**Hand-over note after the customer visit**

The customer packs sterile goods and takes people and carts into the clean area through one airlock. Dust comes in on gowns and cart loads. They want a walk-through air shower tunnel with doors at both ends, for two to six gowned people or one cart. We expect to build 200 a year.

**Use**
- Largest cart: 1.0 m wide, 1.5 m long, 1.7 m high with its load. No threshold.
- Air jets of at least 20 m/s, also with loaded filters. Each can be aimed by hand 30° off straight and stays set.
- Blow time adjustable from 15 to 60 s.
- Never open at both ends. Loss of power or an emergency stop frees every door.
- Opening a door takes at most 60 N at the middle of its handle. A locked door stays shut against a 400 N pull anywhere on the handle.
- No finger reaches a turning or live part.

**Site**
- Space with doors shut: 2.3 m wide, 2.9 m long, 2.4 m high, with 1 m of free floor beyond each end.
- One long side stands against a room wall, which runs on past the clean end. Routine service is from inside only.
- The way in has a doorway 1.2 m wide and 2.4 m high. No single lift over 250 kg.
- Floor anchors M10; room coving of 50 mm radius.
- Supply 400 V three-phase, 50 Hz, at most 2 kW.
- 18 to 26 °C, wiped weekly with 70% alcohol.

**Filters from their stock**
- HEPA panels 610 x 610 x 70 mm, H14, 500 m3/h.
- Prefilters 738 x 420 x 15 mm, changed without tools.

**Our shop**
We are a cleanroom equipment maker with sheet-metal, welding, coating, machining and electrical departments. Outside firms cast, forge, mould, extrude, press, spin, print and cut glass for us.

# The design

**What the cart, the wall and the doorway fix**

The cart sets the chamber, the wall forces all service to the inside, and the doorway and the lift limit split the tunnel into pieces. At 200 a year there are 400 side walls but thousands of nozzles, so large parts need processes without tooling and nozzle parts can carry some.

Load cases:
- 700 Pa behind the filters, estimated.
- 400 N on a locked door's handle.
- Half a fitted side case, 1,000 N, on each lifting point.

**Decisions**

1. **Two hollow side cases carry a shallow roof.** Each case is 250 mm thick, 2,000 long and 2,150 high, with a 1,500 mm chamber between them. One welded tunnel would be 2 m wide and would not pass the doorway. Blowers and filters over the ceiling would fit into the 350 mm between 2,050 and the 2.4 m limit, but filters would then be changed overhead and air would still need ducts down the walls.

2. **Each case has three storeys, and air rises through the lower two.** Below 590 mm is the suction room with grilles, prefilters and blowers. The filter storey reaches to 1,690 mm, with the electrical bay above it. From the chamber face, the nozzles reach 57 mm deep when straight and 69 mm when fully turned, the filter lies from 76.5 to 146.5, and the pressure plenum runs from 153.5 to the back sheet at 249. That chain sets the case's thickness.

3. **24 nozzles of 30 mm bore, six to a filter.** One blower gives 380 m3/h, or 0.106 m3/s. Through six bores (4,241 mm2) that is 25 m/s, and the filter's 500 m3/h is not exceeded. With loaded filters I estimate 22 m/s. Rows stand at 800, 1,140 and 1,480 mm, and columns are 470 mm apart.

4. **Each nozzle is a ball between a foam ring and a hard cone.** It swivels 45°. I estimate 20 N at the nose to move it. A jet's thrust is 1.2 x 0.000707 x 25² = 0.5 N, so the air cannot shift it.

5. **One blower under each filter.** A backward-curved 280 mm wheel in a 74 mm wide scroll blows straight up into its plenum, so no duct is needed. The blower leaves through the return opening: with its free foam collar it is 393 mm high, and the opening is 396. Its rubber buffers are wound down for this, then up by 10 mm to press the collar from 20 to 12 mm; it settles at 14 mm as the blower sinks. The inlet guard has 6 mm slots, and the wheel turns 13.5 mm behind it.

6. **Filter squeeze is set by sleeves.** Four 75.5 mm sleeves stop the clamp bars, so the 10 mm gasket closes to 5.5 mm (45%) whatever the nut torque. The filter passes the 626 x 1,022 mm opening behind the nozzle panel. That panel hangs on two hooks while its ten screws are out.

7. **Outward pairs of swinging leaves.** Inward leaves of 710 mm would strike a 1.5 m cart in a chamber 1,820 mm long. One leaf for a 1.1 m opening would weigh about 40 x 1.1 / 0.71 = 62 kg and need a stronger closer, which is harder to open. Sliding leaves for that opening would take 2.2 m and just fit, but they need a track and seals that slide. Each of our leaves has two 1.0 mm skins bonded to a 1.2 mm channel frame, a paper honeycomb core and double glazing. The leaf beside the room wall would meet that wall with its handle at about 115° and could crush a hand there. A floor stop of hard nylon, 400 mm from the hinge axis, therefore ends its swing at 100°; a rubber one would give way and let the handle nearer to the wall. That is past 90° for the cart and leaves 138 mm between handle and wall, where a hand needs 100 (ISO 13854). The stop bears on the leaf's bottom rail and stands 75 mm outside the passage.

8. **Magnet locks in the header.** They release without power. A 400 N pull at the handle's far end, 603 mm from the hinge axis, puts 400 x 603 / 495 = 487 N on a 1,800 N lock.

9. **Thin sheet with ribs.** Skins are 1.0 mm. Going to 1.5 mm would add about 30 kg to a 204 kg case and use up most of the margin under the lift limit. Cases are galvanised steel, because powder does not reach their closed cells. Roof, frames and leaves are plain steel, powder-coated.

10. **Room for site errors.** Frames and roof trays are 1,496 mm wide, with packers of nominally 2 mm at each side and slotted bolt holes.

**How the pieces are made**

- Cases, frames, roof, leaves, blower housings: laser-cut, folded and welded sheet. Lips and flanges must leave the brake clear and give the welder access.
- Nozzle flanges and balls, 4,800 of each a year: spun stainless 304. The ball narrows at both ends, so its mandrel is split.
- Nozzle retainers, also 4,800: moulded acetal, with screw bosses included.
- Hinge barrels, pins and handle roses: turned. Handles: bent stainless tube.
- Coving, lip seals and window spacers: cut from extruded profiles.

**Bought**

Motorised impellers, rubber buffers, filters, closers, floor stops, hinge bushes, locks, door contacts, glass, honeycomb cores, lamps, switchgear, controller, sensors, gauge, cable fittings, sealants and fasteners.

**Order on the bench and on site**

1. Weld each case around its decks and filter bays; close it with base, wall panels and fascia; coat, fit levelling bolts and caulk.
2. Fit blowers through the return openings, then controls and wiring.
3. Level and anchor the case by the wall. Bolt in door frames and roof trays, then anchor the second case.
4. Couple the roof's plugs and earth jumpers.
5. Hang the leaves, connect the closers, anchor the floor stop against its leaf at 100°, and close roof and cases.
6. Fit HEPA filters, nozzle panels, prefilters and grilles; bond the coving.

**Check against the brief**

| Target | Verdict |
|---|---|
| Cart 1.0 x 1.5 x 1.7 m | Met: 1,156 mm between inner handles with leaves at 90°, 1,745 mm between handles of shut doors, 1,950 mm headroom |
| Two to six people | Met: 1,500 x 1,820 mm gives six 0.45 m² each; a standing body takes about 0.6 x 0.45 m |
| No threshold | Met: no fixed piece crosses the floor between the jambs |
| 20 m/s | To be tested; 22 estimated with loaded filters |
| Aim 30°, stays set | 45° met; grip to be tested |
| Blow 15 to 60 s | Not shown: 10 to 99 s is planned, but the keypad board's timer is still to be worked out |
| One end open at most; freed by stop or power loss | Freeing is designed in; to be tested. One end at most is missed: at rest both are free, and two people can open them at once. The controller must keep the exit locked at rest, with a request button for the way back |
| 60 N to open | To be tested; 43 N estimated, but EN 1154 allows a size 2 closer 36 N m, or 36 / 0.466 = 77 N. One must be specified that opens, seals included, with at most 27 N m |
| 400 N on a locked door | To be tested; the lock has 3.7 times the load |
| Fingers | Met at the blower: 6 mm slots, with the motor's hub, the nearest turning part, over 10 mm from their front; live parts lie behind screwed covers or in insulated plugs |
| 2.3 x 2.9 x 2.4 m | Met: 2,070 from the wall over the coving, 2,550 over the closer arms and 2,697 with the floor stop, 2,155 over the lid screws |
| 1 m beyond each end | Met: an open leaf reaches about 730 mm with its seal |
| Service from inside | Met for filters, blowers and switchgear |
| Doorway; 250 kg | Missed: cases are 250 mm thick and about 204 kg each, but the outriggers that they need on the way in are still to be worked out |
| Anchors, coving | Anchors met: four M10 a case and one for the floor stop. Coving missed by 1.2 mm: it is 50 mm high with a 48.8 mm curve, and its profile must be redrawn to R50 |
| 2 kW | Not shown: 4 x 400 W plus 24 V x 3.3 A is about 1.7 kW, but without the motors' losses; the maker must confirm an input of at most 475 W each |
| 18 to 26 °C, alcohol | To be tested on coating and seals; the gauge's acrylic lens can craze in alcohol and must become glass |
| Stock filters; prefilter without tools | Met: turn buttons hold the grilles |

**Weak spots I accept, but for two that could hurt people and must change before release**

- A leaf weighs just under the closer's 40 kg limit, and the seals may take 8 of its 13 N m. Latching needs a trial.
- Three leaves have no separate door stop. At 162° the closer body meets the case, which has a rib there. The fourth leaf's floor stop is 60 mm high and stands 205 mm off the room wall, where it can catch a foot. That stays open: the stop must move off the floor, perhaps to the room wall, which the customer has yet to be asked about.
- The filter seat bows under the gasket's load. I estimate a 6.6 mm gap at mid-side, which still squeezes the gasket by 34%.
- A case standing alone tips at about 7°, so it stays on its sling until it is secured. But the doorway and the space leave only 2,400 - 2,150 = 250 mm over it for sling and hoist, so each case also needs removable outriggers until then, within the 1.2 m doorway and the 250 kg; those toward the room wall come off earlier, but only once the wall is near enough to catch the case. This need is missed, and the model lacks the outriggers. Their reach, their fixing to 1.0 mm skins and their removal beside the wall have to be worked out, within the 46 kg that the lift limit leaves.

design.py (build123d, millimetres) builds the pieces and their assembly, and ends with product, the parts list, where each made piece names the folder of its shop programs. Its other words: bodies: what moves as one, the first standing still; joins: how the copies of a body hold; joints: a tree, each at 0 in the pose drawn; stops: copies that meet at the end of a range; loops: pins that close a linkage; order: each copy with the way it comes from, and how far; show: about six seconds of the product at work; stands: false if it is held, hung or bolted down; mounted: what a wall, door or bench holds; bends: pressed aside as the other moves; yearly: how many are made in a year; spec: the ratings, loads, sizes and flows of such a product; drives: what moves each axis; harnesses: wires and cables with their ends, holds and runs, cut to length. Part 1 of 5:

FILE: design.py
"""Air shower tunnel for two to six people: two side cases with blowers, filters and nozzles, a roof, and a pair of doors at each end."""

import math
from collections import defaultdict, namedtuple
from itertools import groupby

from build123d import *


# Each side case and each door end is laid out in a frame of its own: x along its face, y up from the floor,
# z out of the face (into the chamber for a case, away from the tunnel for an end). Pairs are (x, y).

# Whole tunnel
WIDTH, LENGTH, HEIGHT = 2000, 2000, 2150
CASE = 250  # thickness of a side case
CHAMBER = WIDTH - 2 * CASE
CEILING = 2050
SHEET, STOUT, PLATE = 1.0, 1.5, 2.0  # sheet gauges
BEND = 3  # inside radius on the long panels and frames; small pieces are bent to one thickness
FLANGE = 25  # welding flange of decks, partitions and roof
CLEAR = {3: 3.4, 4: 4.5, 5: 5.5, 6: 6.6, 8: 9, 10: 12}  # clearance holes
CLINCH = {5: (6.4, 8.7, 2), 6: (8.7, 11, 4)}  # self-clinching nuts: hole, body, height
STANDOFF = {3: 4.2, 4: 7.1, 5: 7.1}  # holes for self-clinching standoffs
PILOT, SMALL_PILOT = 3.2, 2.3  # for tapping screws 4.2 and 2.9
GROMMET, SMALL_GROMMET = 40, 20  # cable holes, which the plugs pass
GROMMET_ROOM, SMALL_GROMMET_ROOM = GROMMET + 6, SMALL_GROMMET + 8  # in the sheet that lies against a grommet's own
MOTOR_GLAND, SUPPLY_GLAND, GLAND_PITCH, GLAND_THREAD_L, GLAND_PLAY = 16, 20, 1.5, 8, 0.2  # IEC 60423
CORNER = 5  # radius at the corners of flat lids and plates
PACKER_T, JOINT_DEEP = 2, 8  # between a case and the frames and roof: packers, chosen 0 to 4 thick on site, and sealant over them
SPAN = CHAMBER - 2 * PACKER_T  # over a door frame or roof tray


def grid(xs, ys):
    return [(x, y) for x in xs for y in ys]


def row(pitch, count, middle=0):
    return [middle + pitch * (k - (count - 1) / 2) for k in range(count)]


def border(size, counts=(2, 2), middle=(0, 0)):
    """Evenly spaced spots round a rectangle."""
    xs, ys = (row(s / (n - 1), n, m) for s, n, m in zip(size, counts, middle))
    return [(x, y) for x, y in grid(xs, ys) if x in (xs[0], xs[-1]) or y in (ys[0], ys[-1])]


def circle(d, count, start=45):
    return [(d / 2 * math.cos(a), d / 2 * math.sin(a)) for a in (math.radians(start + 360 * k / count) for k in range(count))]


def grown(size, by):
    return size[0] + 2 * by, size[1] + 2 * by


# Side case
WALL_END = 930  # where wall panels and fascia meet the shell's return, behind the jamb
WALL_TOP = 1680
BLOWER_DECK, UPPER_DECK = 590, 1690  # floor and ceiling of the filter bays
DECK = (LENGTH - 2 * SHEET, CASE - 2 * SHEET)
LIP, LIP_BEND, LIP_CLEAR = 15, BEND + SHEET, 5  # the skins meet in lips, which are folded inward between the decks
STOREYS = [(low + LIP_CLEAR, high - LIP_CLEAR) for low, high in ((FLANGE, BLOWER_DECK - FLANGE), (BLOWER_DECK, WALL_TOP), (UPPER_DECK + FLANGE, HEIGHT - FLANGE))]
BAY_X, BAY_Y = 470, (BLOWER_DECK + UPPER_DECK) / 2
BAY = (740, UPPER_DECK - BLOWER_DECK)
CHASE_LIP, END_LIP = (LIP_CLEAR, BAY_X - BAY[0] / 2 - LIP_CLEAR), (BAY_X + BAY[0] / 2 + LIP_CLEAR, WALL_END - LIP_CLEAR)  # under the fascia, beside a bay
DRAIN, DRAINS = 12, grid(row(2 * WALL_END, 2), [0])  # let the wash out of the end cells
FOOT_BAR, FOOT_BAR_T, FOOT_XS, JACK_L = (32, 230), 8, row(1560, 2), 20
ANCHORS, JACKS = grid([0], row(140, 2)), grid([0], row(190, 2))  # in each foot bar: M10 floor anchors and M8 levelling bolts
HATCH, HATCH_CORNER, HATCH_XS = (900, 180), 8, row(950, 2)  # openings in the case's top
LID = (1910, 230)
LID_SCREWS = border(grown(LID, -12), (6, 2))
RIB_L, RIB_W, RIB_H, RIB_BRIM = 610, 30, 12, 12  # top-hat stiffener
RIB_YS = row(340, 2)
TIE_SLOT, TIE_SLOTS = (7, 3), grid(row(115, 5), row(13, 2))  # in the roof's ribs
LIFT_X, LIFT_Y, LIFT_W, LIFT_EYE = 185, 1990, 80, 25  # lifting bar under each hatch: a channel, which bears a slanting sling
BEAD = 6  # leg of the sealant's fillet

# Flush covers: folded pans in a recess of the wall, screwed down on standoffs, which set the squeeze of their gaskets
PAN_DEEP, PAN_GAP = 9.5, 2
RECESS, RECESS_RIM, PAN_SCREW_INSET = 10, 27, 10
GASKET_W, GASKET_T, GASKET_CORNER = 12, 12, 3  # foam tape at its free size; a cover presses it to 8.5
HOOK_W, HOOK_L, HOOK_FOOT, HOOK_NECK, HOOK_NOSE = 15, 32, 16, (6, 26), 6  # unscrewed, a cover hangs on two hooks with its holes in line
LEDGE, LEDGE_DROP, HOOK_PLAY = (12, 10), 32, 0.5  # what a hook lies on, at each side of the recess's window
UNHOOK = ((0, 0, 15), (0, HOOK_NOSE + 2, 0), (0, 0, 100))  # a cover is drawn out, lifted and taken away
PULL_D, PULL_SPAN, PULL_OUT, PULL_BEND = 8, 96, 32, 14  # wire pull of the covers and grilles
PULL_FEET = grid(row(PULL_SPAN, 2), [0])

# Filters
HEPA, HEPA_DEEP, HEPA_RIM = 610, 70, 20  # panel filter 610 x 610 x 70
HEPA_GASKET, HEPA_GAP = 10, 5.5  # free and clamped
PLEATS, PLEAT_ZS, PLEAT_T = 38, (56, 8), 6
SEAT_Z = -152  # sealing face
HEPA_Z, HEPA_WINDOW = SEAT_Z + HEPA_GAP, grown((HEPA, HEPA), -HEPA_RIM)
SEAT_FRAME, SEAT_FRAME_H = (625, 660), 40  # stiffens the sealing face and backs all four studs
BAR_L, BAR_W, BAR_H, BAR_HOOK = 700, 30, 15, HEPA_RIM / 2 + 2.5  # clamp bar
FILTER_SLEEVE_D, FILTER_SLEEVE_WALL, FILTER_SLEEVE_L = 14, 2, HEPA_GAP + HEPA_DEEP  # over each stud: it carries the filter and stops the bar
FILTER_HEADROOM = 12  # under the upper sleeves
BAR_XS, BAR_STUDS = row(HEPA - HEPA_RIM, 2), row(HEPA + FILTER_SLEEVE_D + FILTER_HEADROOM, 2, FILTER_HEADROOM / 2)
BAR_SLOT, BAR_SLOTS = (CLEAR[8], 26), grid([0], row(BAR_STUDS[1] - BAR_STUDS[0], 2))
FILTER_STUD_L = 90
PREFILTER, PREFILTER_DEEP = (738, 420), 15
RETURN_Y = 310
GRILLE = (PREFILTER[0] + 4, PREFILTER[1] + 2)
GRILLE_DEEP, GRILLE_LIP = PREFILTER_DEEP + 2 * SHEET + 0.5, 7  # a pocket that the prefilter slides into from above
GRILLE_EAR, GRILLE_EAR_Z = 6, 4  # two ears stand behind the wall, so a grille stays when its buttons are open
PREFILTER_TAPE, PREFILTER_TAPE_T, PREFILTER_GAP = 8, 4, 3  # soft foam, free and fitted; it presses with 55 N in all
RETURN_DEEP, EAR_ROOM = SHEET + PREFILTER_DEEP + PREFILTER_GAP, GRILLE_EAR + 2
RETURN = grown(GRILLE, 0.5)
RETURN_WINDOW = (706, 396)  # lets the blower out
SLOT, SLOTS = (70, 6), [(x, y) for x, y in grid(row(78, 9), row(16, 24)) if abs(x) > PULL_SPAN or abs(y) > PULL_D]  # none at the pull
BUTTON_L, BUTTON_W, BUTTON_TAB, BUTTON_HOLE, WAVE_T = 34, 22, 12, 5.3, 0.5  # turn button and its wave washer
BUTTON_YS = row(RETURN[1] + 32, 2, RETURN_Y)

# Nozzles
PANEL = (680, 2 * (WALL_TOP - BAY_Y - PAN_GAP))
PANEL_SCREWS, PANEL_PULL = border(grown(PANEL, -PAN_SCREW_INSET), (3, 4)), (0, -340)
NOZZLES = grid(row(BAY_X, 2), row(340, 3))
NOZZLE_D, NOZZLE_BORE, NOZZLE_T = 150, 30, 0.8
NOZZLE_PORT, NOZZLE_SCREWS = 114, circle(134, 3, 90)
DISH_MOUTH, DISH_FLOOR, DISH_DEEP, SOCKET_HOLE = 110, 94, 16, 78
BALL_D, BALL_INLET, BALL_NOSE = 80, 56, 35
BALL_SEAT = 12.5  # from the ball's centre to the floor of the flange's dish
BALL_Z = -DISH_DEEP - BALL_SEAT
RING_D, RING_BORE, RING_T = 86, 75.5, 4  # closed-cell EPDM, 45 kPa at 25 %; it holds the ball in its seat with 0.8 N m, or 20 N at the nose
SEAT_ANGLE, SEAT_RUN_OUT, RETAINER_T = 25, 5, 2  # the retainer's hard cone, which the ball's inlet rim slides over either way
RETAINER_BOSS, RETAINER_BOSS_H = 6, 8
SWIVEL = 45

# Blower: the origin lies on the axis, on the inner face of the back plate
SCROLL_SIDES = (206, 188, 170, 152)  # axis to the wrap: outlet side, bottom, far side, top
SCROLL_RADII = (195, 177, 159, 10)  # the last is the tongue
SCROLL_W, SCROLL_RIM, TONGUE_X, OUTLET_Y = 74, 8, 60, 172
SCROLL_MID = (SCROLL_SIDES[0] - SCROLL_SIDES[2]) / 2
SCROLL_FOOT = SCROLL_SIDES[1] + SCROLL_RIM
SCROLL_EYE = 288  # lets the impeller in
OUTLET, OUTLET_X, OUTLET_RIM = (SCROLL_SIDES[0] - TONGUE_X, SCROLL_W), (SCROLL_SIDES[0] + TONGUE_X) / 2, 13
COLLAR, COLLAR_GAP = 20, 12  # free and fitted; the gap is 14 once the blower has sunk on its buffers
BLOWER_XS = row(2 * BAY_X, 2, -SCROLL_MID)
BLOWER_Y, BLOWER_Z = BLOWER_DECK - SHEET - COLLAR_GAP - PLATE - OUTLET_Y, -233
WHEEL_D, WHEEL_EYE, WHEEL_Z, WHEEL_W = 280, 176, 20, 40
BLADES, BLADE_R, BLADE_CENTRE, BLADE_FROM, BLADE_ARC = 7, 175, 100, 22.5, 29  # curved backward
INLET_D, INLET_THROAT, INLET_DEEP, INLET_LIP, INLET_SCREWS = 320, 170, 17, 4.5, circle(306, 4)
GUARD_D, GUARD_EAR, GUARD_EARS = 220, 30, (45, -45)
GUARD_SLOT, GUARD_RINGS, SPOKE_W, SPOKES = 6, row(9, 5, 77), 4, 16  # ISO 13857: all that turns lies 10 or more behind a slot
ROTOR_D, ROTOR_TOP, MOTOR_BOSS, MOTOR_SHAFT = 110, 72, 40, 12
STATOR_D, STATOR_FOOT, STATOR_TOP, ROTOR_FLANGE = 90, 12, 62, 6
STATOR_FOOT_D, ROTOR_FLANGE_D, MOTOR_BOSS_H, MOTOR_LEAD_Z = 100, 140, 10, -6.5
MOTOR_SCREWS = circle(80, 4)
MOTOR_WATTS, MOTOR_RPM, AIR_PA = 400, 2750, 700
CRADLE, CRADLE_T = (480, 98), 3
CRADLE_Z = BLOWER_Z + SCROLL_W / 2
BUFFER_D, BUFFER_H, BUFFER_PLATE, BUFFERS = 20, 20, 2, border((440, 66))  # a blower swings on them at 19 Hz, and runs at 46
BUFFER_STUD, BUFFER_TAP = 18, 6  # lengths of its M6 threads
BUFFER_LIFT = 10  # the buffers are wound down while a blower slides in, then up by this to press its collar on the deck
STAND_L, STAND_W, STAND_TOP = 490, 94, BLOWER_Y - SCROLL_FOOT - CRADLE_T - BUFFER_H - BUFFER_LIFT
MOTOR_GLANDS = grid(row(80, 2), [-70])  # in the blower deck
CHASE_GROMMETS = grid([0], row(130, 2))  # in the upper deck: signals and motor cables

# Roof: two trays, x across the tunnel, the door end at -y
ROOF, ROOF_H = (SPAN, LENGTH / 2), HEIGHT - CEILING
ROOF_BOLT_Z, ROOF_SLOT, ROOF_PACKER = 40, (9, 14), (70, 980)  # the side bolts float 1.5 up and 4 along, either way
ROOF_SIDE_BOLTS, ROOF_JOINT_BOLTS = row(330, 3), row(400, 4)
ROOF_WAYS = SIGNAL_WAY, POWER_WAY = row(330, 2)  # where cables cross a tray, each kind on its own ribs
ROOF_COVER, ROOF_COVER_T = (ROOF[0], ROOF[1] - 8), 0.8
ROOF_SCREWS = grid(row(360, 5), row(ROOF[1] - 28, 2))
ROOF_RIB_XS, ROOF_RIB_L, COVER_RIB_XS, COVER_RIB_L = row(780, 2), 520, row(500, 2), 940
JOIST_XS, JOIST_L, JOIST_H = row(200, 2), 940, 16  # each side of the light; they keep the ceiling flat within 1
FASCIA_BOLTS = grid([x + end for end in row(ROOF[1], 2) for x in ROOF_SIDE_BOLTS], [CEILING + ROOF_BOLT_Z])
SIGNAL_X, POWER_X, CROSSING_Y = ROOF[1] / 2 - SIGNAL_WAY, ROOF[1] / 2 - POWER_WAY, CEILING + ROOF_BOLT_Z
FASCIA_GROMMETS = grid(row(2 * SIGNAL_X, 2) + row(2 * POWER_X, 2), [CROSSING_Y])
LIGHT, LIGHT_RIM, LIGHT_DEEP, LIGHT_T = (110, 600), 18, 35, 2
LIGHT_SCREWS = border((LIGHT[0] + LIGHT_RIM, 500))
LIGHT_BOX, LIGHT_BOX_H, LIGHT_BOX_Y = (50, 30), 16, -60  # its push-in terminals

# Door frame
FRAME_FACE, FRAME_DEEP, REBATE = 32, 90, 56
JAMB_X, HEAD_Y = CHAMBER / 2 - FRAME_FACE, CEILING - FRAME_FACE
PASSAGE = (1400, 1950)  # between the stops
JAMB_SCREW_YS, JAMB_SCREW_Z = row(465, 5, 1010), -30
JAMB_SLOT, JAMB_PACKER, JAMB_PACKER_Z = (7, 11), (76, CEILING), -48  # a frame's bolts float 1 along and 3 up, either way
PLUG = 16  # hole for the socket in front of each frame bolt
HEAD_SCREW_XS, HEAD_CABLE_XS = row(560, 3), row(300, 2)
ROOF_HEAD_Y = (FRAME_DEEP - ROOF[1]) / 2
SEAL_W, SEAL_H, SEAL_WALL, SEAL_ROOT = 10, 7, 1, 0.4  # lip seals of 40 Shore A; with the sweep they take up to 8 of the closer's 13 N m
MEETING_SEAL_Z = -30  # whichever leaf shuts last bends the lip by 1 more as it passes

# Leaves, as for the right one
LEAF, LEAF_T, LEAF_GAP, LEAF_FOOT = (710, 2000), 50, 6, 14
LEAF_X, LEAF_Y = (LEAF_GAP + LEAF[0]) / 2, LEAF_FOOT + LEAF[1] / 2
LEAF_EDGE, LEAF_TOP = LEAF_GAP / 2 + LEAF[0], LEAF_FOOT + LEAF[1]
OUTER_FOLD, INNER_FOLD = 40, 9.5  # the skins are pan and lid round a channel frame
LEAF_FRAME, CORE_T, STILE, STILE_T = grown(LEAF, -2), LEAF_T - 2 * SHEET, 45, 1.2
BOND_LINE = 0.3  # for two coats and the adhesive at the hinge edge and the top; the other edges have 1.7
FRAME_T = CORE_T - BOND_LINE  # the press closes the skins on it, as their folds don't meet
FRAME_X, FRAME_Y = (edge - SHEET - BOND_LINE - size / 2 for edge, size in zip((LEAF_EDGE, LEAF_TOP), LEAF_FRAME))
FRAME_TOP = FRAME_Y + LEAF_FRAME[1] / 2
CORE, CORE_Y, CELL = (612, 964), 545, 46.5  # paper honeycomb, potted round the handles' sleeves
WINDOW, WINDOW_SILL, WINDOW_BORDER, GLASS = (594, 915), 1037, 28, 4
RAIL_SEAM, RAIL_SEAM_DEEP, RAIL_SEAM_Y = (WINDOW[0], 0.2), 0.3, LEAF_FOOT + (LEAF[0] - WINDOW[0]) / 2  # over the bottom rail; engraved
GLAZING_BED, GLAZING_GAP = 1, 2  # sealant under a pane and round it
WINDOW_Y, PANE, PANE_CORNER = WINDOW_SILL + WINDOW[1] / 2, grown(WINDOW, -GLAZING_GAP), 2
SPACER_WALL, SPACER_LAP = 1.4, (CORE[0] - WINDOW[0]) / 2  # the lap lies under the skins
SEAL_X, SEAL_Y = LEAF_EDGE - SEAL_W / 2, LEAF_TOP - SEAL_W / 2 - 1
JAMB_SEAL_L, HEAD_SEAL_L = SEAL_Y - SEAL_W / 2, 2 * SEAL_X + SEAL_W
SWEEP_W, SWEEP_T = 20, 1  # it clears the coving when the leaf is wide open
SWING = 162  # until the closer, slowed by its backcheck, meets the case
WALL_LEAF, WALL_SWING = "exit right", 100  # beside the room wall a floor stop ends the swing, with 138 left between handle and wall
FLOOR_STOP_D, FLOOR_STOP_H, FLOOR_STOP_R = 40, 60, 400  # it bears on the bottom rail, at that distance from the hinge axis
HINGE_YS, HINGE_D, KNUCKLE = (225, 1360, 1790), 18, 65
HINGE_X, HINGE_Z = (LEAF_EDGE + JAMB_X) / 2, 10
PIN_D, PIN_HEAD, PIN_SEAT, BUSH_D, BUSH_L, BUSH_FLANGE = 10, 2, 15, 12, 15, 1
KNUCKLE_Y = (KNUCKLE + BUSH_FLANGE) / 2
PIN_L, PIN_SEAT_D, PIN_SHANK_D = 2 * (KNUCKLE + BUSH_FLANGE), PIN_D + 0.04, PIN_D - 0.05
JOURNAL_D = PIN_D - 0.2  # play for three welded knuckles in line
FLAP_T, FLAP_BACK = 4, 17
BACKING_W, BACKING_T, ARMATURE_BACKING_T, LOCK_BACKING_T = 36, 5, 6, 4  # a tapped plate is as thick as its thread
HINGE_BACKING, CLOSER_BACKING = (BACKING_W, 80), (200, BACKING_W)
ARMATURE_BACKING_L, ARMATURE_BACKING_BEND = 120, 8  # an angle, so that both faces of the leaf take the lock's pull
FLAP_SCREWS, FLAP_SINK = grid([0], row(22, 3)), 11.2
LEAF_SCREW_YS = [y + KNUCKLE_Y + up - LEAF_Y for y in HINGE_YS for _, up in FLAP_SCREWS]  # from the leaf's middle
HANDLE_X, HANDLE_Y, HANDLE_SPAN = 250, 983, 275
HANDLE_D, HANDLE_WALL, HANDLE_BEND, HANDLE_OUT = 19, 1.5, 30, 68
HANDLE_BOLTS = grid(row(HANDLE_SPAN, 2, HANDLE_X), [HANDLE_Y])
ROSE_D, ROSE_H, ROSE_BLEND, SPIGOT_D = 36, 10, 3, HANDLE_D - 2 * HANDLE_WALL - 0.3
ROSE_SPIGOT, ROSE_POCKET, SLEEVE_D, SLEEVE_WALL, HANDLE_BOLT_L = 14, (13.5, 8.5), 16, 3, 65
SET_SCREW_Z, SET_SCREW_L, SET_SCREW_TIP, GROOVE_D = 4, 12, 0.8, 10  # a cone point in each bolt's grooved head holds the inner handle
CLOSER_X, CLOSER_Y, CLOSER, CLOSER_DEEP = 567, 1986, (150, 38), 44
CLOSER_LUGS, CLOSER_LUG_T, CLOSER_BOSS = 180, 8, 5
CLOSER_SCREWS = border((166, 19))
END_RIB_L, END_RIB_H = 240, 20
END_RIB_Y = CLOSER_Y - (RIB_W - PLATE) / 2  # in the case, with one leg where the open leaf's closer meets it
SPINDLE_Z, SPINDLE_D, SPINDLE_SQUARE = 24, 12, 7
SPINDLE_STUB, SPINDLE_TAP, PIVOT_TAP = 6, 8, 10
PISTON_D, PISTON_Z, VALVE_D, VALVES = 26, 26, 6, grid([-4], row(12, 2))  # plugs of the piston bore, and two speed valves
CLOSER_BOSS_D, CLOSER_CAP_D, CLOSER_CAP_H, ARM_HUB_D = 24, 27, 10, 26
ARM_Y, ARM_W, ARM_T = 2020, 20, 6
ELBOW_X, ELBOW_Z, PIVOT_Z, PIVOT_D = 484, 265, 20, 8
ARM_L, ARM_HEADING = math.hypot(CLOSER_X - ELBOW_X, ELBOW_Z - SPINDLE_Z), math.degrees(math.atan2(ELBOW_Z - SPINDLE_Z, ELBOW_X - CLOSER_X))
FOREARM_Y, EYE_D, EYE_H, ROD_D, ROD_SLEEVE_D = 2038, 17, 12, 8, 11
PIVOT_TOP = FOREARM_Y + EYE_H / 2 + 0.2
SHOE, SHOE_T, SHOE_SHIFT = (58, 18), 4, 10
SHOE_SCREWS, SHOE_TOP = grid(row(44, 2), [0]), PIVOT_TOP - FOREARM_Y + SHOE[1] / 2
LOCK_X, LOCK_Y, LOCK = 220, 1982, (170, 31)
LOCK_SLOT = (172, 40)  # passes the magnet with its leads, and leaves the armature 6 above and below
LOCK_SCREWS, LOCK_BACKING, LOCK_BACKING_Y = grid(row(140, 2), [0]), (200, 90), 1999
LOCK_TAP, COIL_W, COILS = 12, 4, grid([0], row(13, 2))
ARMATURE, ARMATURE_T, ARMATURE_PAD, PAD_D = (130, 28), 10, 2, 24
GUIDE_PINS, GUIDE_D, GUIDE_L = grid(row(80, 2), [0]), 4, 8  # the armature rocks on its pad, but turns only 0.4 degrees
LOCK_Z = STOUT + LOCK_BACKING_T - FRAME_DEEP
LOCK_DEEP = -LOCK_Z - LEAF_T - ARMATURE_PAD - ARMATURE_T
CONTACT_X, CONTACT, CONTACT_H = 83, (34, 30), 7
CONTACT_ZS = {1: -CONTACT[1] / 2, -1: -LEAF_T / 2}  # each lies right over its magnet in the shut leaf
CONTACT_EARS, CONTACT_EAR_T, DOOR_MAGNET = (39, 12), 1, 10  # a leaf passes 3 under the contact
CLIP_W, CLIP_T, CLIP_BARB = 22, 0.8, 0.8  # the contact's two clips; in the open notch they stop at the header's fold

# Coving
COVE, COVE_WALL = 50, 1.2
COVE_START, COVE_CORNER = JAMB_X + 2 + COVE, 970
LEFT_COVE_L, RIGHT_COVE_L, WALL_COVE_L = WIDTH / 2 - COVE_START, COVE_CORNER - COVE_START, HEIGHT - COVE

# Controls
SIGNAL, SIGNAL_T, SIGNAL_Y, SIGNAL_LAMPS, LAMP_HOLE = (138, 56), 3, 1875, grid(row(60, 2), [5]), 16.2
SIGNAL_PLATE = grown(SIGNAL, -5)
CONSOLE, CONSOLE_DEEP, CONSOLE_Y, DISPLAY, DISPLAY_T = (340, 180), 12, 1845, (220, 110), 3
CONSOLE_SCREWS, DISPLAY_LAP = border(grown(CONSOLE, -12)), 10
KEYS, KEY_D, KEY_H, KEY_TRAVEL = grid(row(40, 4), [-42]), 12, 14.8, 0.3
FOIL_T, CONSOLE_BEAD = 0.2, 3  # a foil shuts the holes of keys and sounder, and sealant the console's foot and corners
KEY_WELL = 26  # in the window round each key: the foil flexes over it
KEY_NAMES = ("set", "down", "up", "mute")
KEY_BODY, KEY_BODY_H, KEY_STEM = (12, 12), 3.5, 6.8  # tactile switch 12 x 12
BOARD, BOARD_T, BOARD_CORNER, BOARD_HOLE, BOARD_STANDOFF = (280, 150), 1.6, 3, 3.2, 16
BOARD_SCREWS, BOARD_PLUG = border(grown(BOARD, -5), (4, 2)), (45, 52)
SOUNDER, SOUND_HOLE, SOUND_HOLES = (96, -18), 3, [(0, 0), *circle(12, 6)]
STOP_PLATE, STOP_PLATE_Y, STOP_Y, BEAM_Y = (150, 200), 835, 45, -45
STOP_SCREWS, STOP_HOLE, BEAM_HOLE, SENSOR_L, SENSOR_STUB = border(grown(STOP_PLATE, -12)), 22.3, 18.2, 40, 10
STOP_WINDOW, CONSOLE_WINDOW = grown(STOP_PLATE, -25), grown(BOARD, 8)  # in the walls behind them
SWITCH_Y, SWITCH_HOLE, SWITCH_SCREWS, ESCUTCHEON, SUPPLY_Y = 1800, 10, border((36, 36)), (84, 84), 2060
RESET_Y = 1880  # over the main switch
SERVICE, SERVICE_AT = (700, 322), (545, 1881)  # every screw of the switchgear and its plate lies in its window
SERVICE_SCREWS, SERVICE_PULL = border(grown(SERVICE, -PAN_SCREW_INSET), (4, 2)), (0, -80)
GAUGE_AT, GAUGE_D, GAUGE_SCREWS = (-600, 1860), 114, circle(130, 3, 90)
GAUGE_TAPS = grid([GAUGE_AT[0]], row(140, 2))  # in the upper deck, each side of the filter seat
GAUGE_DEEP, GAUGE_BARBS, BARB_L = 42, grid(row(50, 2), [-30]), 14
GAUGE_FLANGE, GAUGE_FLANGE_T, GAUGE_BEZEL, GAUGE_H, LENS_T = 142, 3, 118, 14, 2
DIAL_D, DIAL_ZS, DIAL_PIVOT, SCALE_R, SCALE_ARC, TICKS = 104, (8, 9), (0, -20), 52, 90, 11

# Bought buttons, switches and lamps: their panel's front lies on z = 0
STOP_D, STOP_THREAD_L, STOP_COLLAR, STOP_COLLAR_H, STOP_NUT, STOP_NUT_H = 22, 13, 29.5, 11, 29, 6
STOP_HEAD, STOP_HEAD_H, STOP_RISE, STOP_STEM, STOP_TRAVEL = 40, 19, 39, 18, 5
STOP_BLOCK, STOP_DEEP = (10, 38), 47  # one of two contact blocks
SWITCH_PLATE, SWITCH_PLATE_T, SWITCH_BODY, SWITCH_BASE, SWITCH_STAGE = (74, 74), 5, 43, 18, 9.6
SWITCH_KNOB, SWITCH_GRIP, SWITCH_GRIP_H, SWITCH_SHAFT, SWITCH_ANGLES = 65, (60, 12), 17, 6, [0, 90]
SWITCH_HUB, SWITCH_COLLAR_H, SWITCH_WALL = 18, 20, 2.5
HASP_D, HASP_R, HASP_ANGLES = 8.5, 23, (0, 150, 210)  # for three padlocks: the holes of knob and collar meet only at off
RESET_D, RESET_HEAD, RESET_HEAD_H, RESET_BUTTON, RESET_BUTTON_T, RESET_TRAVEL = 22, 25, 2.2, 17, 2.5, 3
RESET_THREAD_L, RESET_DEEP, RESET_TAB, RESET_TAB_L, RESET_TAB_PITCH, RESET_NUT_H = 16, 30, (0.5, 2.8), 7, 11, 3
LAMP_D, LAMP_L, LAMP_BEZEL, LAMP_LENS, LAMP_LEAD_PITCH = 16, 26, 18, 10.5, 6.4

# Switchgear, about the middle of its plate
GEAR, GEAR_AT, GEAR_Z, GEAR_RIB_L = (640, 380), (SERVICE_AT[0], 1885), SHEET + RIB_H - CASE, 660
RAIL_W, RAIL_H, RAIL_WEB, RAIL_T = 35, 7.5, 27, 1  # top-hat rail, IEC 60715
RAIL_L, RAIL_GRIP, RAIL_YS = 540, 5.5, (-95, 75)
GEAR_SCREW_XS, RAIL_SCREW_XS, UNIT_Z = row(620, 2), row(524, 2), STOUT + RAIL_H - RAIL_GRIP
DUCT_H, DUCT_WALL, DUCT_SLOT, DUCT_PITCH, DUCT_SILL, DUCT_SCREW_INSET = 80, 1.5, 8, 16, 12, 40
COVER_WALL, COVER_LEG, COVER_BARB = 1.2, 6, 0.5  # a duct's snap-on cover
DUCT_L, RISER_X = 38 * DUCT_PITCH, -18 * DUCT_PITCH
Duct = namedtuple("Duct", "long wide x y turn screws")
DUCTS = {"Lower duct": Duct(DUCT_L, 25, 0, -177.5, 0, 3), "Middle duct": Duct(DUCT_L, 25, 0, -12.5, 0, 3), "Upper duct": Duct(DUCT_L, 40, 0, 170, 0, 3),
         "Lower riser": Duct(140, 25, RISER_X, RAIL_YS[0], 90, 2), "Upper riser": Duct(150, 25, RISER_X, RAIL_YS[1], 90, 2)}
MAINS_LANE, CONTROL_LANES = -3, row(2, 3, 3.5)  # across a duct
ENTRY_DEEP, TIER = 8, 9  # a wire entry, and the step to the next tier of entries
Unit = namedtuple("Unit", "wide high deep nose shoulder pitch upper lower handle", defaults=[None])  # upper, lower: the terminals' marks, tier by tier
RAIL_UNITS = {
    "Main breaker": Unit(53.4, 85, 68, 45, 44, 17.8, "2 4 6", "1 3 5", (48, 8)),
    "Control breaker": Unit(17.8, 85, 68, 45, 44, 17.8, "1", "2", (12, 8)),
    "DC breaker": Unit(17.8, 85, 68, 45, 44, 17.8, "1", "2", (12, 8)),
    "Contactor": Unit(45, 58, 73, 34.8, 51.1, 9, "1 3 5 21 A1 / 1b 3b 5b 21b A1b", "2 4 6 22 A2 / 2b 4b 6b 22b A2b"),
    "Motor protector": Unit(45, 90, 75, 45, 56, 14, "1 3 5 / 1b 3b 5b / 13 14", "2 4 6", (7, 30)),
    "Power supply": Unit(72, 90, 55, 45, 44, 7.5, "+1 +2 -1 -2", "N L"),
    "PLC": Unit(110, 100, 75, 70, 55, 5.08, "L+ M FE 1M I0 I1 I2 I3 I4 I5 I6 I7 I8 I9 I10 I11 I12 I13", "1L Q0 Q1 Q2 Q3 Q4 2L Q5 Q6 Q7 Q8 Q9"),
    "Safety relay": Unit(22.5, 100, 115, 80, 95, 5, "A1 A2 / 13 23", "S11 S12 S21 S22 / 14 24 S33 S34"),
    "Plus block": Unit(20.8, 47.7, 42, 33.4, 31.5, 5.2, "1 2 3 4 / 5 6 7 8", "9 10 11 12 / 13 14 15 16"),
    "Minus block": Unit(20.8, 47.7, 42, 33.4, 31.5, 5.2, "1 2 3 4 / 5 6 7 8", "9 10 11 12 / 13 14 15 16"),
    "Terminal block": Unit(20.8, 47.7, 42, 33.4, 31.5, 5.2, "1 2 3 4", "1a 2a 3a 4a / 1b 2b 3b 4b"),
    "Lock terminals": Unit(26, 47.7, 42, 33.4, 31.5, 5.2, "1 2 3 4 5", "1a 2a 3a 4a 5a / 1b 2b 3b 4b 5b"),
    "Terminal pair": Unit(10.4, 47.7, 42, 33.4, 31.5, 5.2, "1 2", "1a 2a / 1b 2b"),
    "Neutral terminal": Unit(5.2, 47.7, 42, 33.4, 31.5, 5.2, "2", "1"),
    "Earth terminal": Unit(5.2, 47.7, 42, 33.4, 31.5, 5.2, "2", "1"),
    "End stop": Unit(8, 45, 28, 30, 20, 8, "", "")}

# Circuits
FIELD = {  # the 24 V cables in the order of their terminals on the rail: amps, and the net of each core
    "keypad": (0.15, "+24V", "0V", "RUN", "TIME_UP"),
    "reset": (0.05, "CONTACTOR_OPEN", "S34"),
    "right stop": (0.05, "S11", "STOP_A", "S21", "STOP_B"),
    "receiver": (0.05, "+24V", "0V", "BEAM"),
    "entry light": (0.75, "ENTRY_LIGHT", "0V"),
    "entry left": (0.17, "ENTRY_LOCK", "0V", "+24V", "ENTRY_HALF", "ENTRY_LEFT_HELD"),
    "entry right": (0.17, "ENTRY_LOCK", "0V", "ENTRY_HALF", "ENTRY_SHUT", "ENTRY_RIGHT_HELD"),
    "entry lamps": (0.02, "ENTRY_RED", "0V", "ENTRY_GREEN", "0V"),
    "left stop": (0.05, "STOP_A", "S12", "STOP_B", "S22"),
    "emitter": (0.03, "+24V", "0V"),
    "exit light": (0.75, "EXIT_LIGHT", "0V"),
    "exit left": (0.17, "EXIT_LOCK", "0V", "+24V", "EXIT_HALF", "EXIT_LEFT_HELD"),
    "exit right": (0.17, "EXIT_LOCK", "0V", "EXIT_HALF", "EXIT_SHUT", "EXIT_RIGHT_HELD"),
    "exit lamps": (0.02, "EXIT_RED", "0V", "EXIT_GREEN", "0V")}
Coupling = namedtuple("Coupling", "socket plug cables")
COUPLINGS = {  # plug pairs behind the fascias, where the roof's 24 V harnesses part from those of the cases
    "entry coupling": Coupling("Entry cables", "Entry roof cables", ["entry light", "entry left", "entry right", "entry lamps"]),
    "exit coupling": Coupling("Exit cables", "Exit roof cables", ["left stop", "emitter", "exit light", "exit left", "exit right"]),
    "left coupling": Coupling("Exit roof cables", "Left cables", ["left stop", "emitter"])}
MOTOR_LOOMS = {"right": "Blower cables", "roof": "Roof blower cables", "left": "Left blower cables"}
BLOWER_NUMBERS = {"right": (1, 2), "left": (3, 4)}
CONTROL_NETS = {  # where the cables' nets begin or end; outputs Q0 to Q4 are fed through the safety relay
    "ENTRY_SHUT": "PLC-1.I0", "EXIT_SHUT": "PLC-1.I1", "BEAM": "PLC-1.I2", "TIME_UP": "PLC-1.I3",
    "ENTRY_LEFT_HELD": "PLC-1.I6", "ENTRY_RIGHT_HELD": "PLC-1.I7", "EXIT_LEFT_HELD": "PLC-1.I8", "EXIT_RIGHT_HELD": "PLC-1.I9",
    "ENTRY_LOCK": "PLC-1.Q1", "EXIT_LOCK": "PLC-1.Q2", "ENTRY_GREEN": "PLC-1.Q3", "EXIT_GREEN": "PLC-1.Q4",
    "ENTRY_RED": "PLC-1.Q5", "EXIT_RED": "PLC-1.Q6", "ENTRY_LIGHT": "PLC-1.Q7", "EXIT_LIGHT": "PLC-1.Q8", "RUN": "PLC-1.Q9",
    "CONTACTOR_OPEN": "Contactor-1.22", **{mark: f"Safety relay-1.{mark}" for mark in ("S11", "S12", "S21", "S22", "S34")}}
PHASE, NEUTRAL, EARTH, BOND = "1.5 mm2 black", "1.5 mm2 blue", "1.5 mm2 green-yellow", "2.5 mm2 green-yellow"
PLUS, MINUS, CONTROL = "0.5 mm2 red", "0.5 mm2 white", "0.5 mm2 dark blue"
MAINS_WIRES = [  # net, from, to, wire, amps
    ("T1", "Contactor-1.2", "Motor protector-1.1", PHASE, 3.6),
    ("T2", "Contactor-1.4", "Motor protector-1.3", PHASE, 3.6),
    ("T3", "Contactor-1.6", "Motor protector-1.5", PHASE, 3.6),
    ("L", "Control breaker-1.2", "Power supply-1.L", PHASE, 0.6),
    ("N", "Neutral terminal-1.2", "Power supply-1.N", NEUTRAL, 0.6),
    ("1L1", "Main breaker-1.2", "Contactor-1.1", PHASE, 4.2),
    ("1L2", "Main breaker-1.4", "Contactor-1.3", PHASE, 3.6),
    ("1L3", "Main breaker-1.6", "Contactor-1.5", PHASE, 3.6),
    ("1L1", "Contactor-1.1b", "Control breaker-1.1", PHASE, 0.6),
    ("PE", "Earth terminal-5.2", "PLC-1.FE", EARTH, 0),
    ("PE>0V", "Earth terminal-1.2", "Minus block-2.12", EARTH, 0)]  # the 24 V circuit is earthed (PELV)
PROTECTOR_LINKS = [(f"T{phase}", f"Motor protector-{k}.{pole}b", f"Motor protector-{k + 1}.{pole}", PHASE, 2.7) for k in (1, 2, 3) for phase, pole in enumerate("135", 1)]
CONTROL_WIRES = [
    ("+24V_RAW", "Power supply-1.+1", "DC breaker-1.1", "0.75 mm2 red", 3.3),
    ("+24V", "DC breaker-1.2", "Plus block-1.12", "0.75 mm2 red", 3.3),
    ("0V", "Power supply-1.-1", "Minus block-1.1", "0.75 mm2 white", 2),
    ("0V", "Power supply-1.-2", "Minus block-2.1", "0.75 mm2 white", 2),
    ("+24V", "Plus block-1.1", "PLC-1.L+", PLUS, 0.5),
    ("+24V", "Plus block-1.2", "Safety relay-1.A1", PLUS, 0.1),
    ("+24V", "Plus block-1.3", "Safety relay-1.13", PLUS, 0.9),
    ("+24V", "Plus block-1.4", "Safety relay-1.23", PLUS, 0.01),
    ("+24V", "Plus block-1.9", "PLC-1.2L", PLUS, 1.6),
    ("+24V", "Plus block-1.10", "Motor protector-1.13", PLUS, 0.01),
    ("0V", "Minus block-1.2", "PLC-1.M", MINUS, 0.5),
    ("0V", "Minus block-2.2", "PLC-1.1M", MINUS, 0.05),
    ("0V", "Minus block-2.3", "Safety relay-1.A2", MINUS, 0.1),
    ("0V", "Minus block-1.10", "Contactor-1.A2", MINUS, 0.17),
    ("SAFE_24V", "Safety relay-1.14", "PLC-1.1L", CONTROL, 0.9),
    ("SAFE", "Safety relay-1.24", "PLC-1.I4", CONTROL, 0.01),
    ("S33", "Safety relay-1.S33", "Contactor-1.21", CONTROL, 0.05),
    ("BLOW", "PLC-1.Q0", "Contactor-1.A1", CONTROL, 0.17),
    *[(f"READY_{k}", f"Motor protector-{k}.14", f"Motor protector-{k + 1}.13", CONTROL, 0.01) for k in (1, 2, 3)],
    ("READY", "Motor protector-4.14", "PLC-1.I5", CONTROL, 0.01)]
FIELD_BLOCKS = [{2: "Terminal pair", 5: "Lock terminals"}.get(len(nets), "Terminal block") for _, *nets in FIELD.values()]
RAIL_ROWS = (["End stop", "Earth terminal", "Neutral terminal", "Main breaker", "Control breaker", "Power supply", "Contactor", *["Motor protector"] * 4, *["Earth terminal"] * 4, "End stop"],
             ["End stop", "DC breaker", "Plus block", "Minus block", "Minus block", "PLC", "Safety relay", *FIELD_BLOCKS, "End stop"])

# Wiring
SUPPLY_D, MOTOR_CABLE_D, FIELD_D = 8.8, 6.4, 5.2  # cables 5G1.5, 4G0.75 and up to 5x0.34
SUPPLY_AMPS, MOTOR_AMPS = 4.2, 0.9
SUPPLY_CORES = {"L1": "brown", "L2": "black", "L3": "grey", "N": "blue", "PE": "green-yellow"}
MOTOR_CORES = {"U": "brown", "V": "black", "W": "grey", "PE": "green-yellow"}
FIELD_CORES = ("brown", "blue", "black", "white", "grey")
MOTOR_PLUG, SENSOR_PLUG, FIELD_PLUGS = "M12 power 4", "M12 4", {cores: f"Micro-Fit 2x{math.ceil(cores / 2)}" for cores in range(2, 25)}
PLUG_LENGTHS = {MOTOR_PLUG: 46, SENSOR_PLUG: 40, "ferrule": 5, **dict.fromkeys(FIELD_PLUGS.values(), 8)}
MOUNT, MOUNT_H, TIE_T = (28, 28), 6, 1.2  # self-adhesive tie mount and its tie
DECK_TIE, WALL_TIE_XS, RETURN_TIE_X, FASCIA_TIE_Y, CHASE_TIE_Y = (130, -185), (-200, -530), 880, 1800, 1020  # alike in both cases
STUD_L, STUD_COLLAR, LUG_T = 16, 1, 0.8  # earth stud M6 and the ring terminal on it
BAY_FLOOR, BAY_BACK, BAY_END = UPPER_DECK + SHEET, SHEET - CASE, LENGTH / 2 - SHEET  # inside the electrical bay
SUPPLY_X, SUPPLY_TIE_Y, SUPPLY_STRIP_Y = -880, 1930, 1890  # where the supply comes down the back wall
FEEDER_Z, FEEDER_TIES = -55, grid(row(320, 3, -180), [-228])  # on the deck, from the main switch to the switchgear
CORNER_TIE, MOTOR_TIE, LEAD_TIE_X = (-150, -110), (30, STOP_PLATE_Y), 250  # motor cables: on the deck, in the chase, behind a blower
DROP_TIES, KEYPAD_TAIL = {"right": (30, 1980), "left": (-30, 1950)}, 260  # 24 V cables over each chase, and on to the keypad
DECK_STUDS, RESET_TIE_X = {"supply": (-780, -150), "feeder": (-780, -115)}, -780  # studs as (x, z)
FASCIA_STUD, ROOF_STUD = (240, CROSSING_Y + 9), (520, 240)  # an earth jumper joins each roof tray to each case
NEAR_COUPLING, FAR_COUPLING = (790, CROSSING_Y, -60), (-SIGNAL_X, CROSSING_Y, -70)  # over the switchgear, and at a case's other end
MOTOR_COUPLING_Y, MOTOR_COUPLING_Z, MOTOR_COUPLING_PITCH = 1950, -45, 24
ROOF_TIE_XS, ROOF_PLUG = row(230, 3, ROOF_RIB_XS[1]), (250, -300, 8)
LAMP_PLUG, STOP_PLUG, BLOWER_PLUG = (935, 1960, -CASE / 2), (0, STOP_PLATE_Y + STOP_Y, -100), (150, BLOWER_Y, -225)

ON_BASE, UNDER = (Align.CENTER, Align.CENTER, Align.MIN), (Align.CENTER, Align.CENTER, Align.MAX)
MIDDLE = [(0, 0)]


# ---------------------------------------------------------------- features that many pieces share

def folded(path, t, radii):
    """The section of a strip that is folded along path, with the metal on its left; radii: inside, one for all corners or one for each."""
    points = [Vector(p) for p in path]
    ways = [(b - a).normalized() for a, b in zip(points, points[1:])]
    lefts = [Vector(-w.Y, w.X) for w in ways]
    far = [p + (a + b) * (t / (1 + a.dot(b))) for p, a, b in zip(points, lefts[:1] + lefts, lefts + lefts[-1:])]
    turns_left = [a.cross(b).Z > 0 for a, b in zip(ways, ways[1:])]
    radii = radii if isinstance(radii, tuple) else [radii] * len(turns_left)
    with BuildSketch() as section:
        with BuildLine():
            FilletPolyline(points, radius=[r + t * left for r, left in zip(radii, turns_left)])
            FilletPolyline(far, radius=[r + t * (not left) for r, left in zip(radii, turns_left)])
            Line(points[0], far[0])
            Line(points[-1], far[-1])
        make_face()
    return section.sketch


def channel(wide, high, t, r, lip=0):
    path = [(-wide / 2, high), (-wide / 2, 0), (wide / 2, 0), (wide / 2, high)]
    return folded([(lip - wide / 2, high), *path, (wide / 2 - lip, high)] if lip else path, t, r)


def top_hat(wide, high, brim, t):
    side = wide / 2 - t
    return folded([(-wide / 2 - brim, 0), (-side, 0), (-side, high - t), (side, high - t), (side, 0), (wide / 2 + brim, 0)], t, t)


def along_x(section, length):
    extrude(Plane.YZ * section, length / 2, both=True)


def along_y(section, length):
    extrude(Plane.XZ * section, length / 2, both=True)


def upright(section, height):
    extrude(Plane.XZ * section, height, dir=(0, 1, 0))


def tray(size, high, t, r):
    """A pan on z = 0 with four flanges and relieved corners."""
    floor = grown(size, -r - t)
    along_y(channel(size[0], high, t, r), floor[1])
    along_x(channel(size[1], high, t, r), floor[0])


def oblongs(size, spots, corner):
    with BuildSketch() as outline:
        with Locations(*spots):
            RectangleRounded(*size, corner) if corner else Rectangle(*size)
    return outline.sketch


def blank(size, t, corner=0, at=(0, 0), z=0):
    extrude(Plane.XY.offset(z) * oblongs(size, [at], corner), t)


def opening(size, spots=MIDDLE, corner=3, on=Plane.XY, reach=5):
    extrude(on * oblongs(size, spots, corner), reach, both=True, mode=Mode.SUBTRACT)


def holes(d, spots=MIDDLE, on=Plane.XY, reach=5):
    with Locations(*[on.location * Pos(*spot) for spot in spots]):
        Cylinder(d / 2, 2 * reach, mode=Mode.SUBTRACT)


def slots(size, spots, on=Plane.XY, reach=5):
    """Round-ended slots along the plane's y."""
    with BuildSketch(on) as outline:
        with Locations(*spots):
            SlotOverall(size[1], size[0], rotation=90)
    extrude(outline.sketch, reach, both=True, mode=Mode.SUBTRACT)


def lips(edge, spans):
    """Lips along the y axis of edge, on a sheet that lies toward its -x with its face on z = 0."""
    section = folded([(0, -LIP), (0, 0), (-2 * LIP_BEND, 0)], SHEET, BEND)
    for low, high in spans:
        extrude(edge * (level_plane((low + high) / 2) * section), abs(high - low) / 2, both=True)


def flush_pan(size, screws, pull):
    """A cover with its face on z = 0 and its edges folded toward +z."""
    tray(size, PAN_DEEP, STOUT, STOUT)
    holes(CLEAR[5], screws)
    holes(PULL_D, moved(PULL_FEET, pull))


def disc(d, z0, z1, at=(0, 0), mode=Mode.ADD):
    with Locations((*at, z0)):
        Cylinder(d / 2, z1 - z0, align=ON_BASE, mode=mode)


def hexagon(flats, z0, z1, mode=Mode.ADD):
    with BuildSketch(Plane.XY.offset(z0)) as outline:
        RegularPolygon(flats / 2, 6, major_radius=False)
    extrude(outline.sketch, z1 - z0, mode=mode)


def moved(spots, to):
    return [(x + to[0], y + to[1]) for x, y in spots]


def end_rim(part, end=-1):
    """The outer edge of a round part's top (or, with 0, bottom) face."""
    return part.faces().sort_by(Axis.Z)[end].outer_wire().edges()


def side_plane(x):
    """A face across x, on which spots are (z, y)."""
    return Plane.ZY.offset(-x)


def level_plane(y):
    """A face across y, on which spots are (x, z)."""
    return Plane.XZ.offset(-y)


def recess(size, screws):
    """The frame behind a wall that takes a flush cover of that size."""
    window = grown(size, -RECESS_RIM)
    with BuildPart() as frame:
        tray(grown(size, PAN_GAP + STOUT), RECESS + STOUT - SHEET, STOUT, STOUT)
        with BuildSketch():
            RectangleRounded(*window, GASKET_CORNER)
            with Locations(*grid(row(window[0], 2), [(window[1] - LEDGE[1]) / 2 - LEDGE_DROP])):
                RectangleRounded(2 * LEDGE[0], LEDGE[1], 2, mode=Mode.SUBTRACT)
        extrude(amount=STOUT, mode=Mode.SUBTRACT)
        holes(STANDOFF[5], screws)
    return frame.part


def make_cover_hook():
    """Its blade stands on x = 0; a nose at both edges lets it serve either side."""
    with BuildPart() as hook:
        along_y(folded([(-HOOK_FOOT, 0), (0, 0), (0, HOOK_L)], PLATE, PLATE), HOOK_W + 2 * HOOK_NOSE)
        fillet(hook.edges().filter_by(Axis.X).group_by(Axis.Z)[-1], 4)
        opening((HOOK_NECK[1] - HOOK_NECK[0], 2 * HOOK_NOSE), grid([sum(HOOK_NECK) / 2], row(HOOK_W + 2 * HOOK_NOSE, 2)), 1, side_plane(0))
    return hook.part


def make_pull():
    (near, _), (far, _) = PULL_FEET
    with BuildPart() as pull:
        with BuildLine(Plane.XZ):
            FilletPolyline((near, 0), (near, PULL_OUT), (far, PULL_OUT), (far, 0), radius=PULL_BEND)
        with BuildSketch():
            with Locations((near, 0)):
                Circle(PULL_D / 2)
        sweep()
    return pull.part


def pan_gasket(size):
    with BuildPart() as gasket:
        blank(grown(size, GASKET_W - RECESS_RIM), GASKET_T, GASKET_CORNER)
        opening(grown(size, -RECESS_RIM), corner=GASKET_CORNER, reach=GASKET_T)
    return gasket.part


def stiffener(length, high=RIB_H, t=SHEET):
    with BuildPart() as rib:
        along_x(top_hat(RIB_W, high, RIB_BRIM, t), length)
    return rib.part


def backing(size, t, bore, spots):
    with BuildPart() as plate:
        blank(size, t, 2)
        holes(bore, spots, reach=t)
    return plate.part


def mirrored(part):
    with BuildPart() as other_hand:
        add(part)
        mirror(about=Plane.YZ, mode=Mode.REPLACE)
    return other_hand.part


# ---------------------------------------------------------------- side case

def shell_blank():
    """Half of a case's back, its end, and the return that the door frame is screwed to."""
    with BuildPart() as shell:
        upright(folded([(LIP_BEND, -CASE), (LENGTH / 2, -CASE), (LENGTH / 2, 0), (WALL_END + LIP_BEND, 0)], SHEET, BEND), HEIGHT)
        lips(Pos(0, 0, -CASE) * BACK, STOREYS)
        lips(Pos(WALL_END, 0) * HALF_TURN, [(-low, -high) for low, high in STOREYS])
        holes(CLINCH[5][0], grid([LENGTH / 2 + JAMB_SCREW_Z], JAMB_SCREW_YS))
    return shell.part


def make_plain_shell():
    return mirrored(shell_blank())


def make_signal_shell():
    with BuildPart() as shell:
        add(shell_blank())
        holes(LAMP_HOLE, moved(SIGNAL_LAMPS, (-CASE / 2, SIGNAL_Y)), side_plane(LENGTH / 2))
    return shell.part


def make_switch_shell():
    end = side_plane(-LENGTH / 2)
    with BuildPart() as shell:
        add(make_plain_shell())
        holes(SWITCH_HOLE, [(-CASE / 2, SWITCH_Y)], end)  # main switch
        holes(CLEAR[4], moved(SWITCH_SCREWS, (-CASE / 2, SWITCH_Y)), end)
        holes(STOP_HOLE, [(-CASE / 2, RESET_Y)], end)
        holes(SUPPLY_GLAND + GLAND_PLAY, [(-CASE / 2, SUPPLY_Y)], end)
    return shell.part

def make_wall_panel():
    suction, filters, _ = STOREYS
    under, over = row(STOP_WINDOW[1] + 2 * LIP_CLEAR, 2, STOP_PLATE_Y)
    with BuildPart() as wall:
        blank((WALL_END - 2 * LIP_BEND, WALL_TOP - LIP_BEND), SHEET, at=(WALL_END / 2, (WALL_TOP - LIP_BEND) / 2), z=-SHEET)
        lips(Pos(WALL_END, 0), [suction, filters])
        lips(HALF_TURN, [(-low, -high) for low, high in (suction, (filters[0], under), (over, filters[1]))])
        lips(Pos(0, WALL_TOP) * Rot(0, 0, 90), [(-near, -far) for near, far in (CHASE_LIP, END_LIP)])
        opening(grown(PANEL, PAN_GAP), [(BAY_X, BAY_Y)], 0)
        opening(RETURN, [(BAY_X, RETURN_Y)], 1)
        opening(STOP_WINDOW, [(0, STOP_PLATE_Y)])
        holes(CLINCH[5][0], grid([BAY_X], BUTTON_YS))
        holes(PILOT, moved(STOP_SCREWS, (0, STOP_PLATE_Y)))
    return wall.part


def make_left_wall_panel():
    return mirrored(make_wall_panel())


def fascia_blank():
    with BuildPart() as fascia:
        blank((2 * (WALL_END - LIP_BEND), HEIGHT - WALL_TOP - LIP_BEND), SHEET, at=(0, (HEIGHT + WALL_TOP + LIP_BEND) / 2), z=-SHEET)
        blank((grown(PANEL, PAN_GAP + STOUT)[0], 2 * LIP_BEND), SHEET, at=(BAY_X, WALL_TOP + LIP_BEND), z=-SHEET)  # reaches down to the recess
        lips(Pos(WALL_END, 0), STOREYS[-1:])
        lips(Pos(0, WALL_TOP) * Rot(0, 0, -90), [(0, CHASE_LIP[1]), END_LIP])
        mirror(about=Plane.YZ)
        holes(CLINCH[6][0], FASCIA_BOLTS)
        holes(GROMMET, FASCIA_GROMMETS)
    return fascia.part


def make_control_fascia():
    with BuildPart() as fascia:
        add(fascia_blank())
        opening(CONSOLE_WINDOW, [(0, CONSOLE_Y)])
        holes(CLEAR[4], moved(CONSOLE_SCREWS, (0, CONSOLE_Y)))
        opening(grown(SERVICE, PAN_GAP), [SERVICE_AT], STOUT)
    return fascia.part


def make_gauge_fascia():
    with BuildPart() as fascia:
        add(fascia_blank())
        holes(GAUGE_D + 1, [GAUGE_AT])
        holes(PILOT, moved(GAUGE_SCREWS, GAUGE_AT))
    return fascia.part


def make_base_pan():
    with BuildPart() as pan:
        tray(DECK, FLANGE, STOUT, BEND)
        for x in FOOT_XS:
            holes(CLEAR[10], moved(ANCHORS + JACKS, (x, 0)))
    return pan.part


def make_foot_bar():
    with BuildPart() as bar:
        add(backing(FOOT_BAR, FOOT_BAR_T, 8, JACKS))
        holes(CLEAR[10], ANCHORS, reach=FOOT_BAR_T)
    return bar.part


def make_blower_deck():
    with BuildPart() as deck:
        tray(DECK, FLANGE, SHEET, BEND)
        opening(OUTLET, [(x + OUTLET_X, CRADLE_Z + CASE / 2) for x in BLOWER_XS])
        holes(MOTOR_GLAND + GLAND_PLAY, MOTOR_GLANDS)
        holes(DRAIN, DRAINS)
    return deck.part


def make_upper_deck():
    with BuildPart() as deck:
        tray(DECK, FLANGE, SHEET, BEND)
        holes(GROMMET, CHASE_GROMMETS)
    return deck.part


def make_gauge_deck():
    with BuildPart() as deck:
        add(make_upper_deck())
        holes(CLINCH[5][0], GAUGE_TAPS)
    return deck.part


def make_case_top():
    with BuildPart() as top:
        tray(DECK, FLANGE, SHEET, BEND)
        opening(HATCH, grid(HATCH_XS, [0]), HATCH_CORNER)
        holes(PILOT, LID_SCREWS)
    return top.part


def make_case_lid():
    with BuildPart() as lid:
        blank(LID, SHEET, CORNER)
        holes(CLEAR[4], LID_SCREWS)
    return lid.part


def make_partition():
    """The front flange is turned into the bay, where the welder reaches it through the nozzle panel's opening."""
    side, bend = DECK[1] / 2, 2 * SHEET
    with BuildPart() as partition:
        along_y(folded([(-side, FLANGE), (-side, 0), (side - SHEET, 0), (side - SHEET, SHEET - FLANGE)], SHEET, SHEET), BAY[1] - 2 * bend)
        along_x(channel(BAY[1], FLANGE, SHEET, SHEET), DECK[1] - 2 * bend)
    return partition.part


def partition_place(end):
    return Pos(end * BAY[0] / 2, 0, -CASE / 2) * sideways(end)


def make_filter_seat():
    with BuildPart() as seat:
        tray(BAY, FLANGE, STOUT, STOUT)
        opening(HEPA_WINDOW)
    return seat.part


def make_seat_frame():
    with BuildPart() as frame:
        tray(SEAT_FRAME, SEAT_FRAME_H, STOUT, STOUT)
        opening(HEPA_WINDOW)
    return frame.part


def make_rib():
    return stiffener(RIB_L)


def make_end_rib():
    return stiffener(END_RIB_L, END_RIB_H, PLATE)


def make_gear_rib():
    with BuildPart() as rib:
        add(stiffener(GEAR_RIB_L))
        holes(PILOT, grid(GEAR_SCREW_XS, [0]), Plane.XY.offset(RIB_H))
        holes(CLEAR[10], grid(RAIL_SCREW_XS, [0]), Plane.XY.offset(RIB_H))  # clear the rail's nuts
    return rib.part
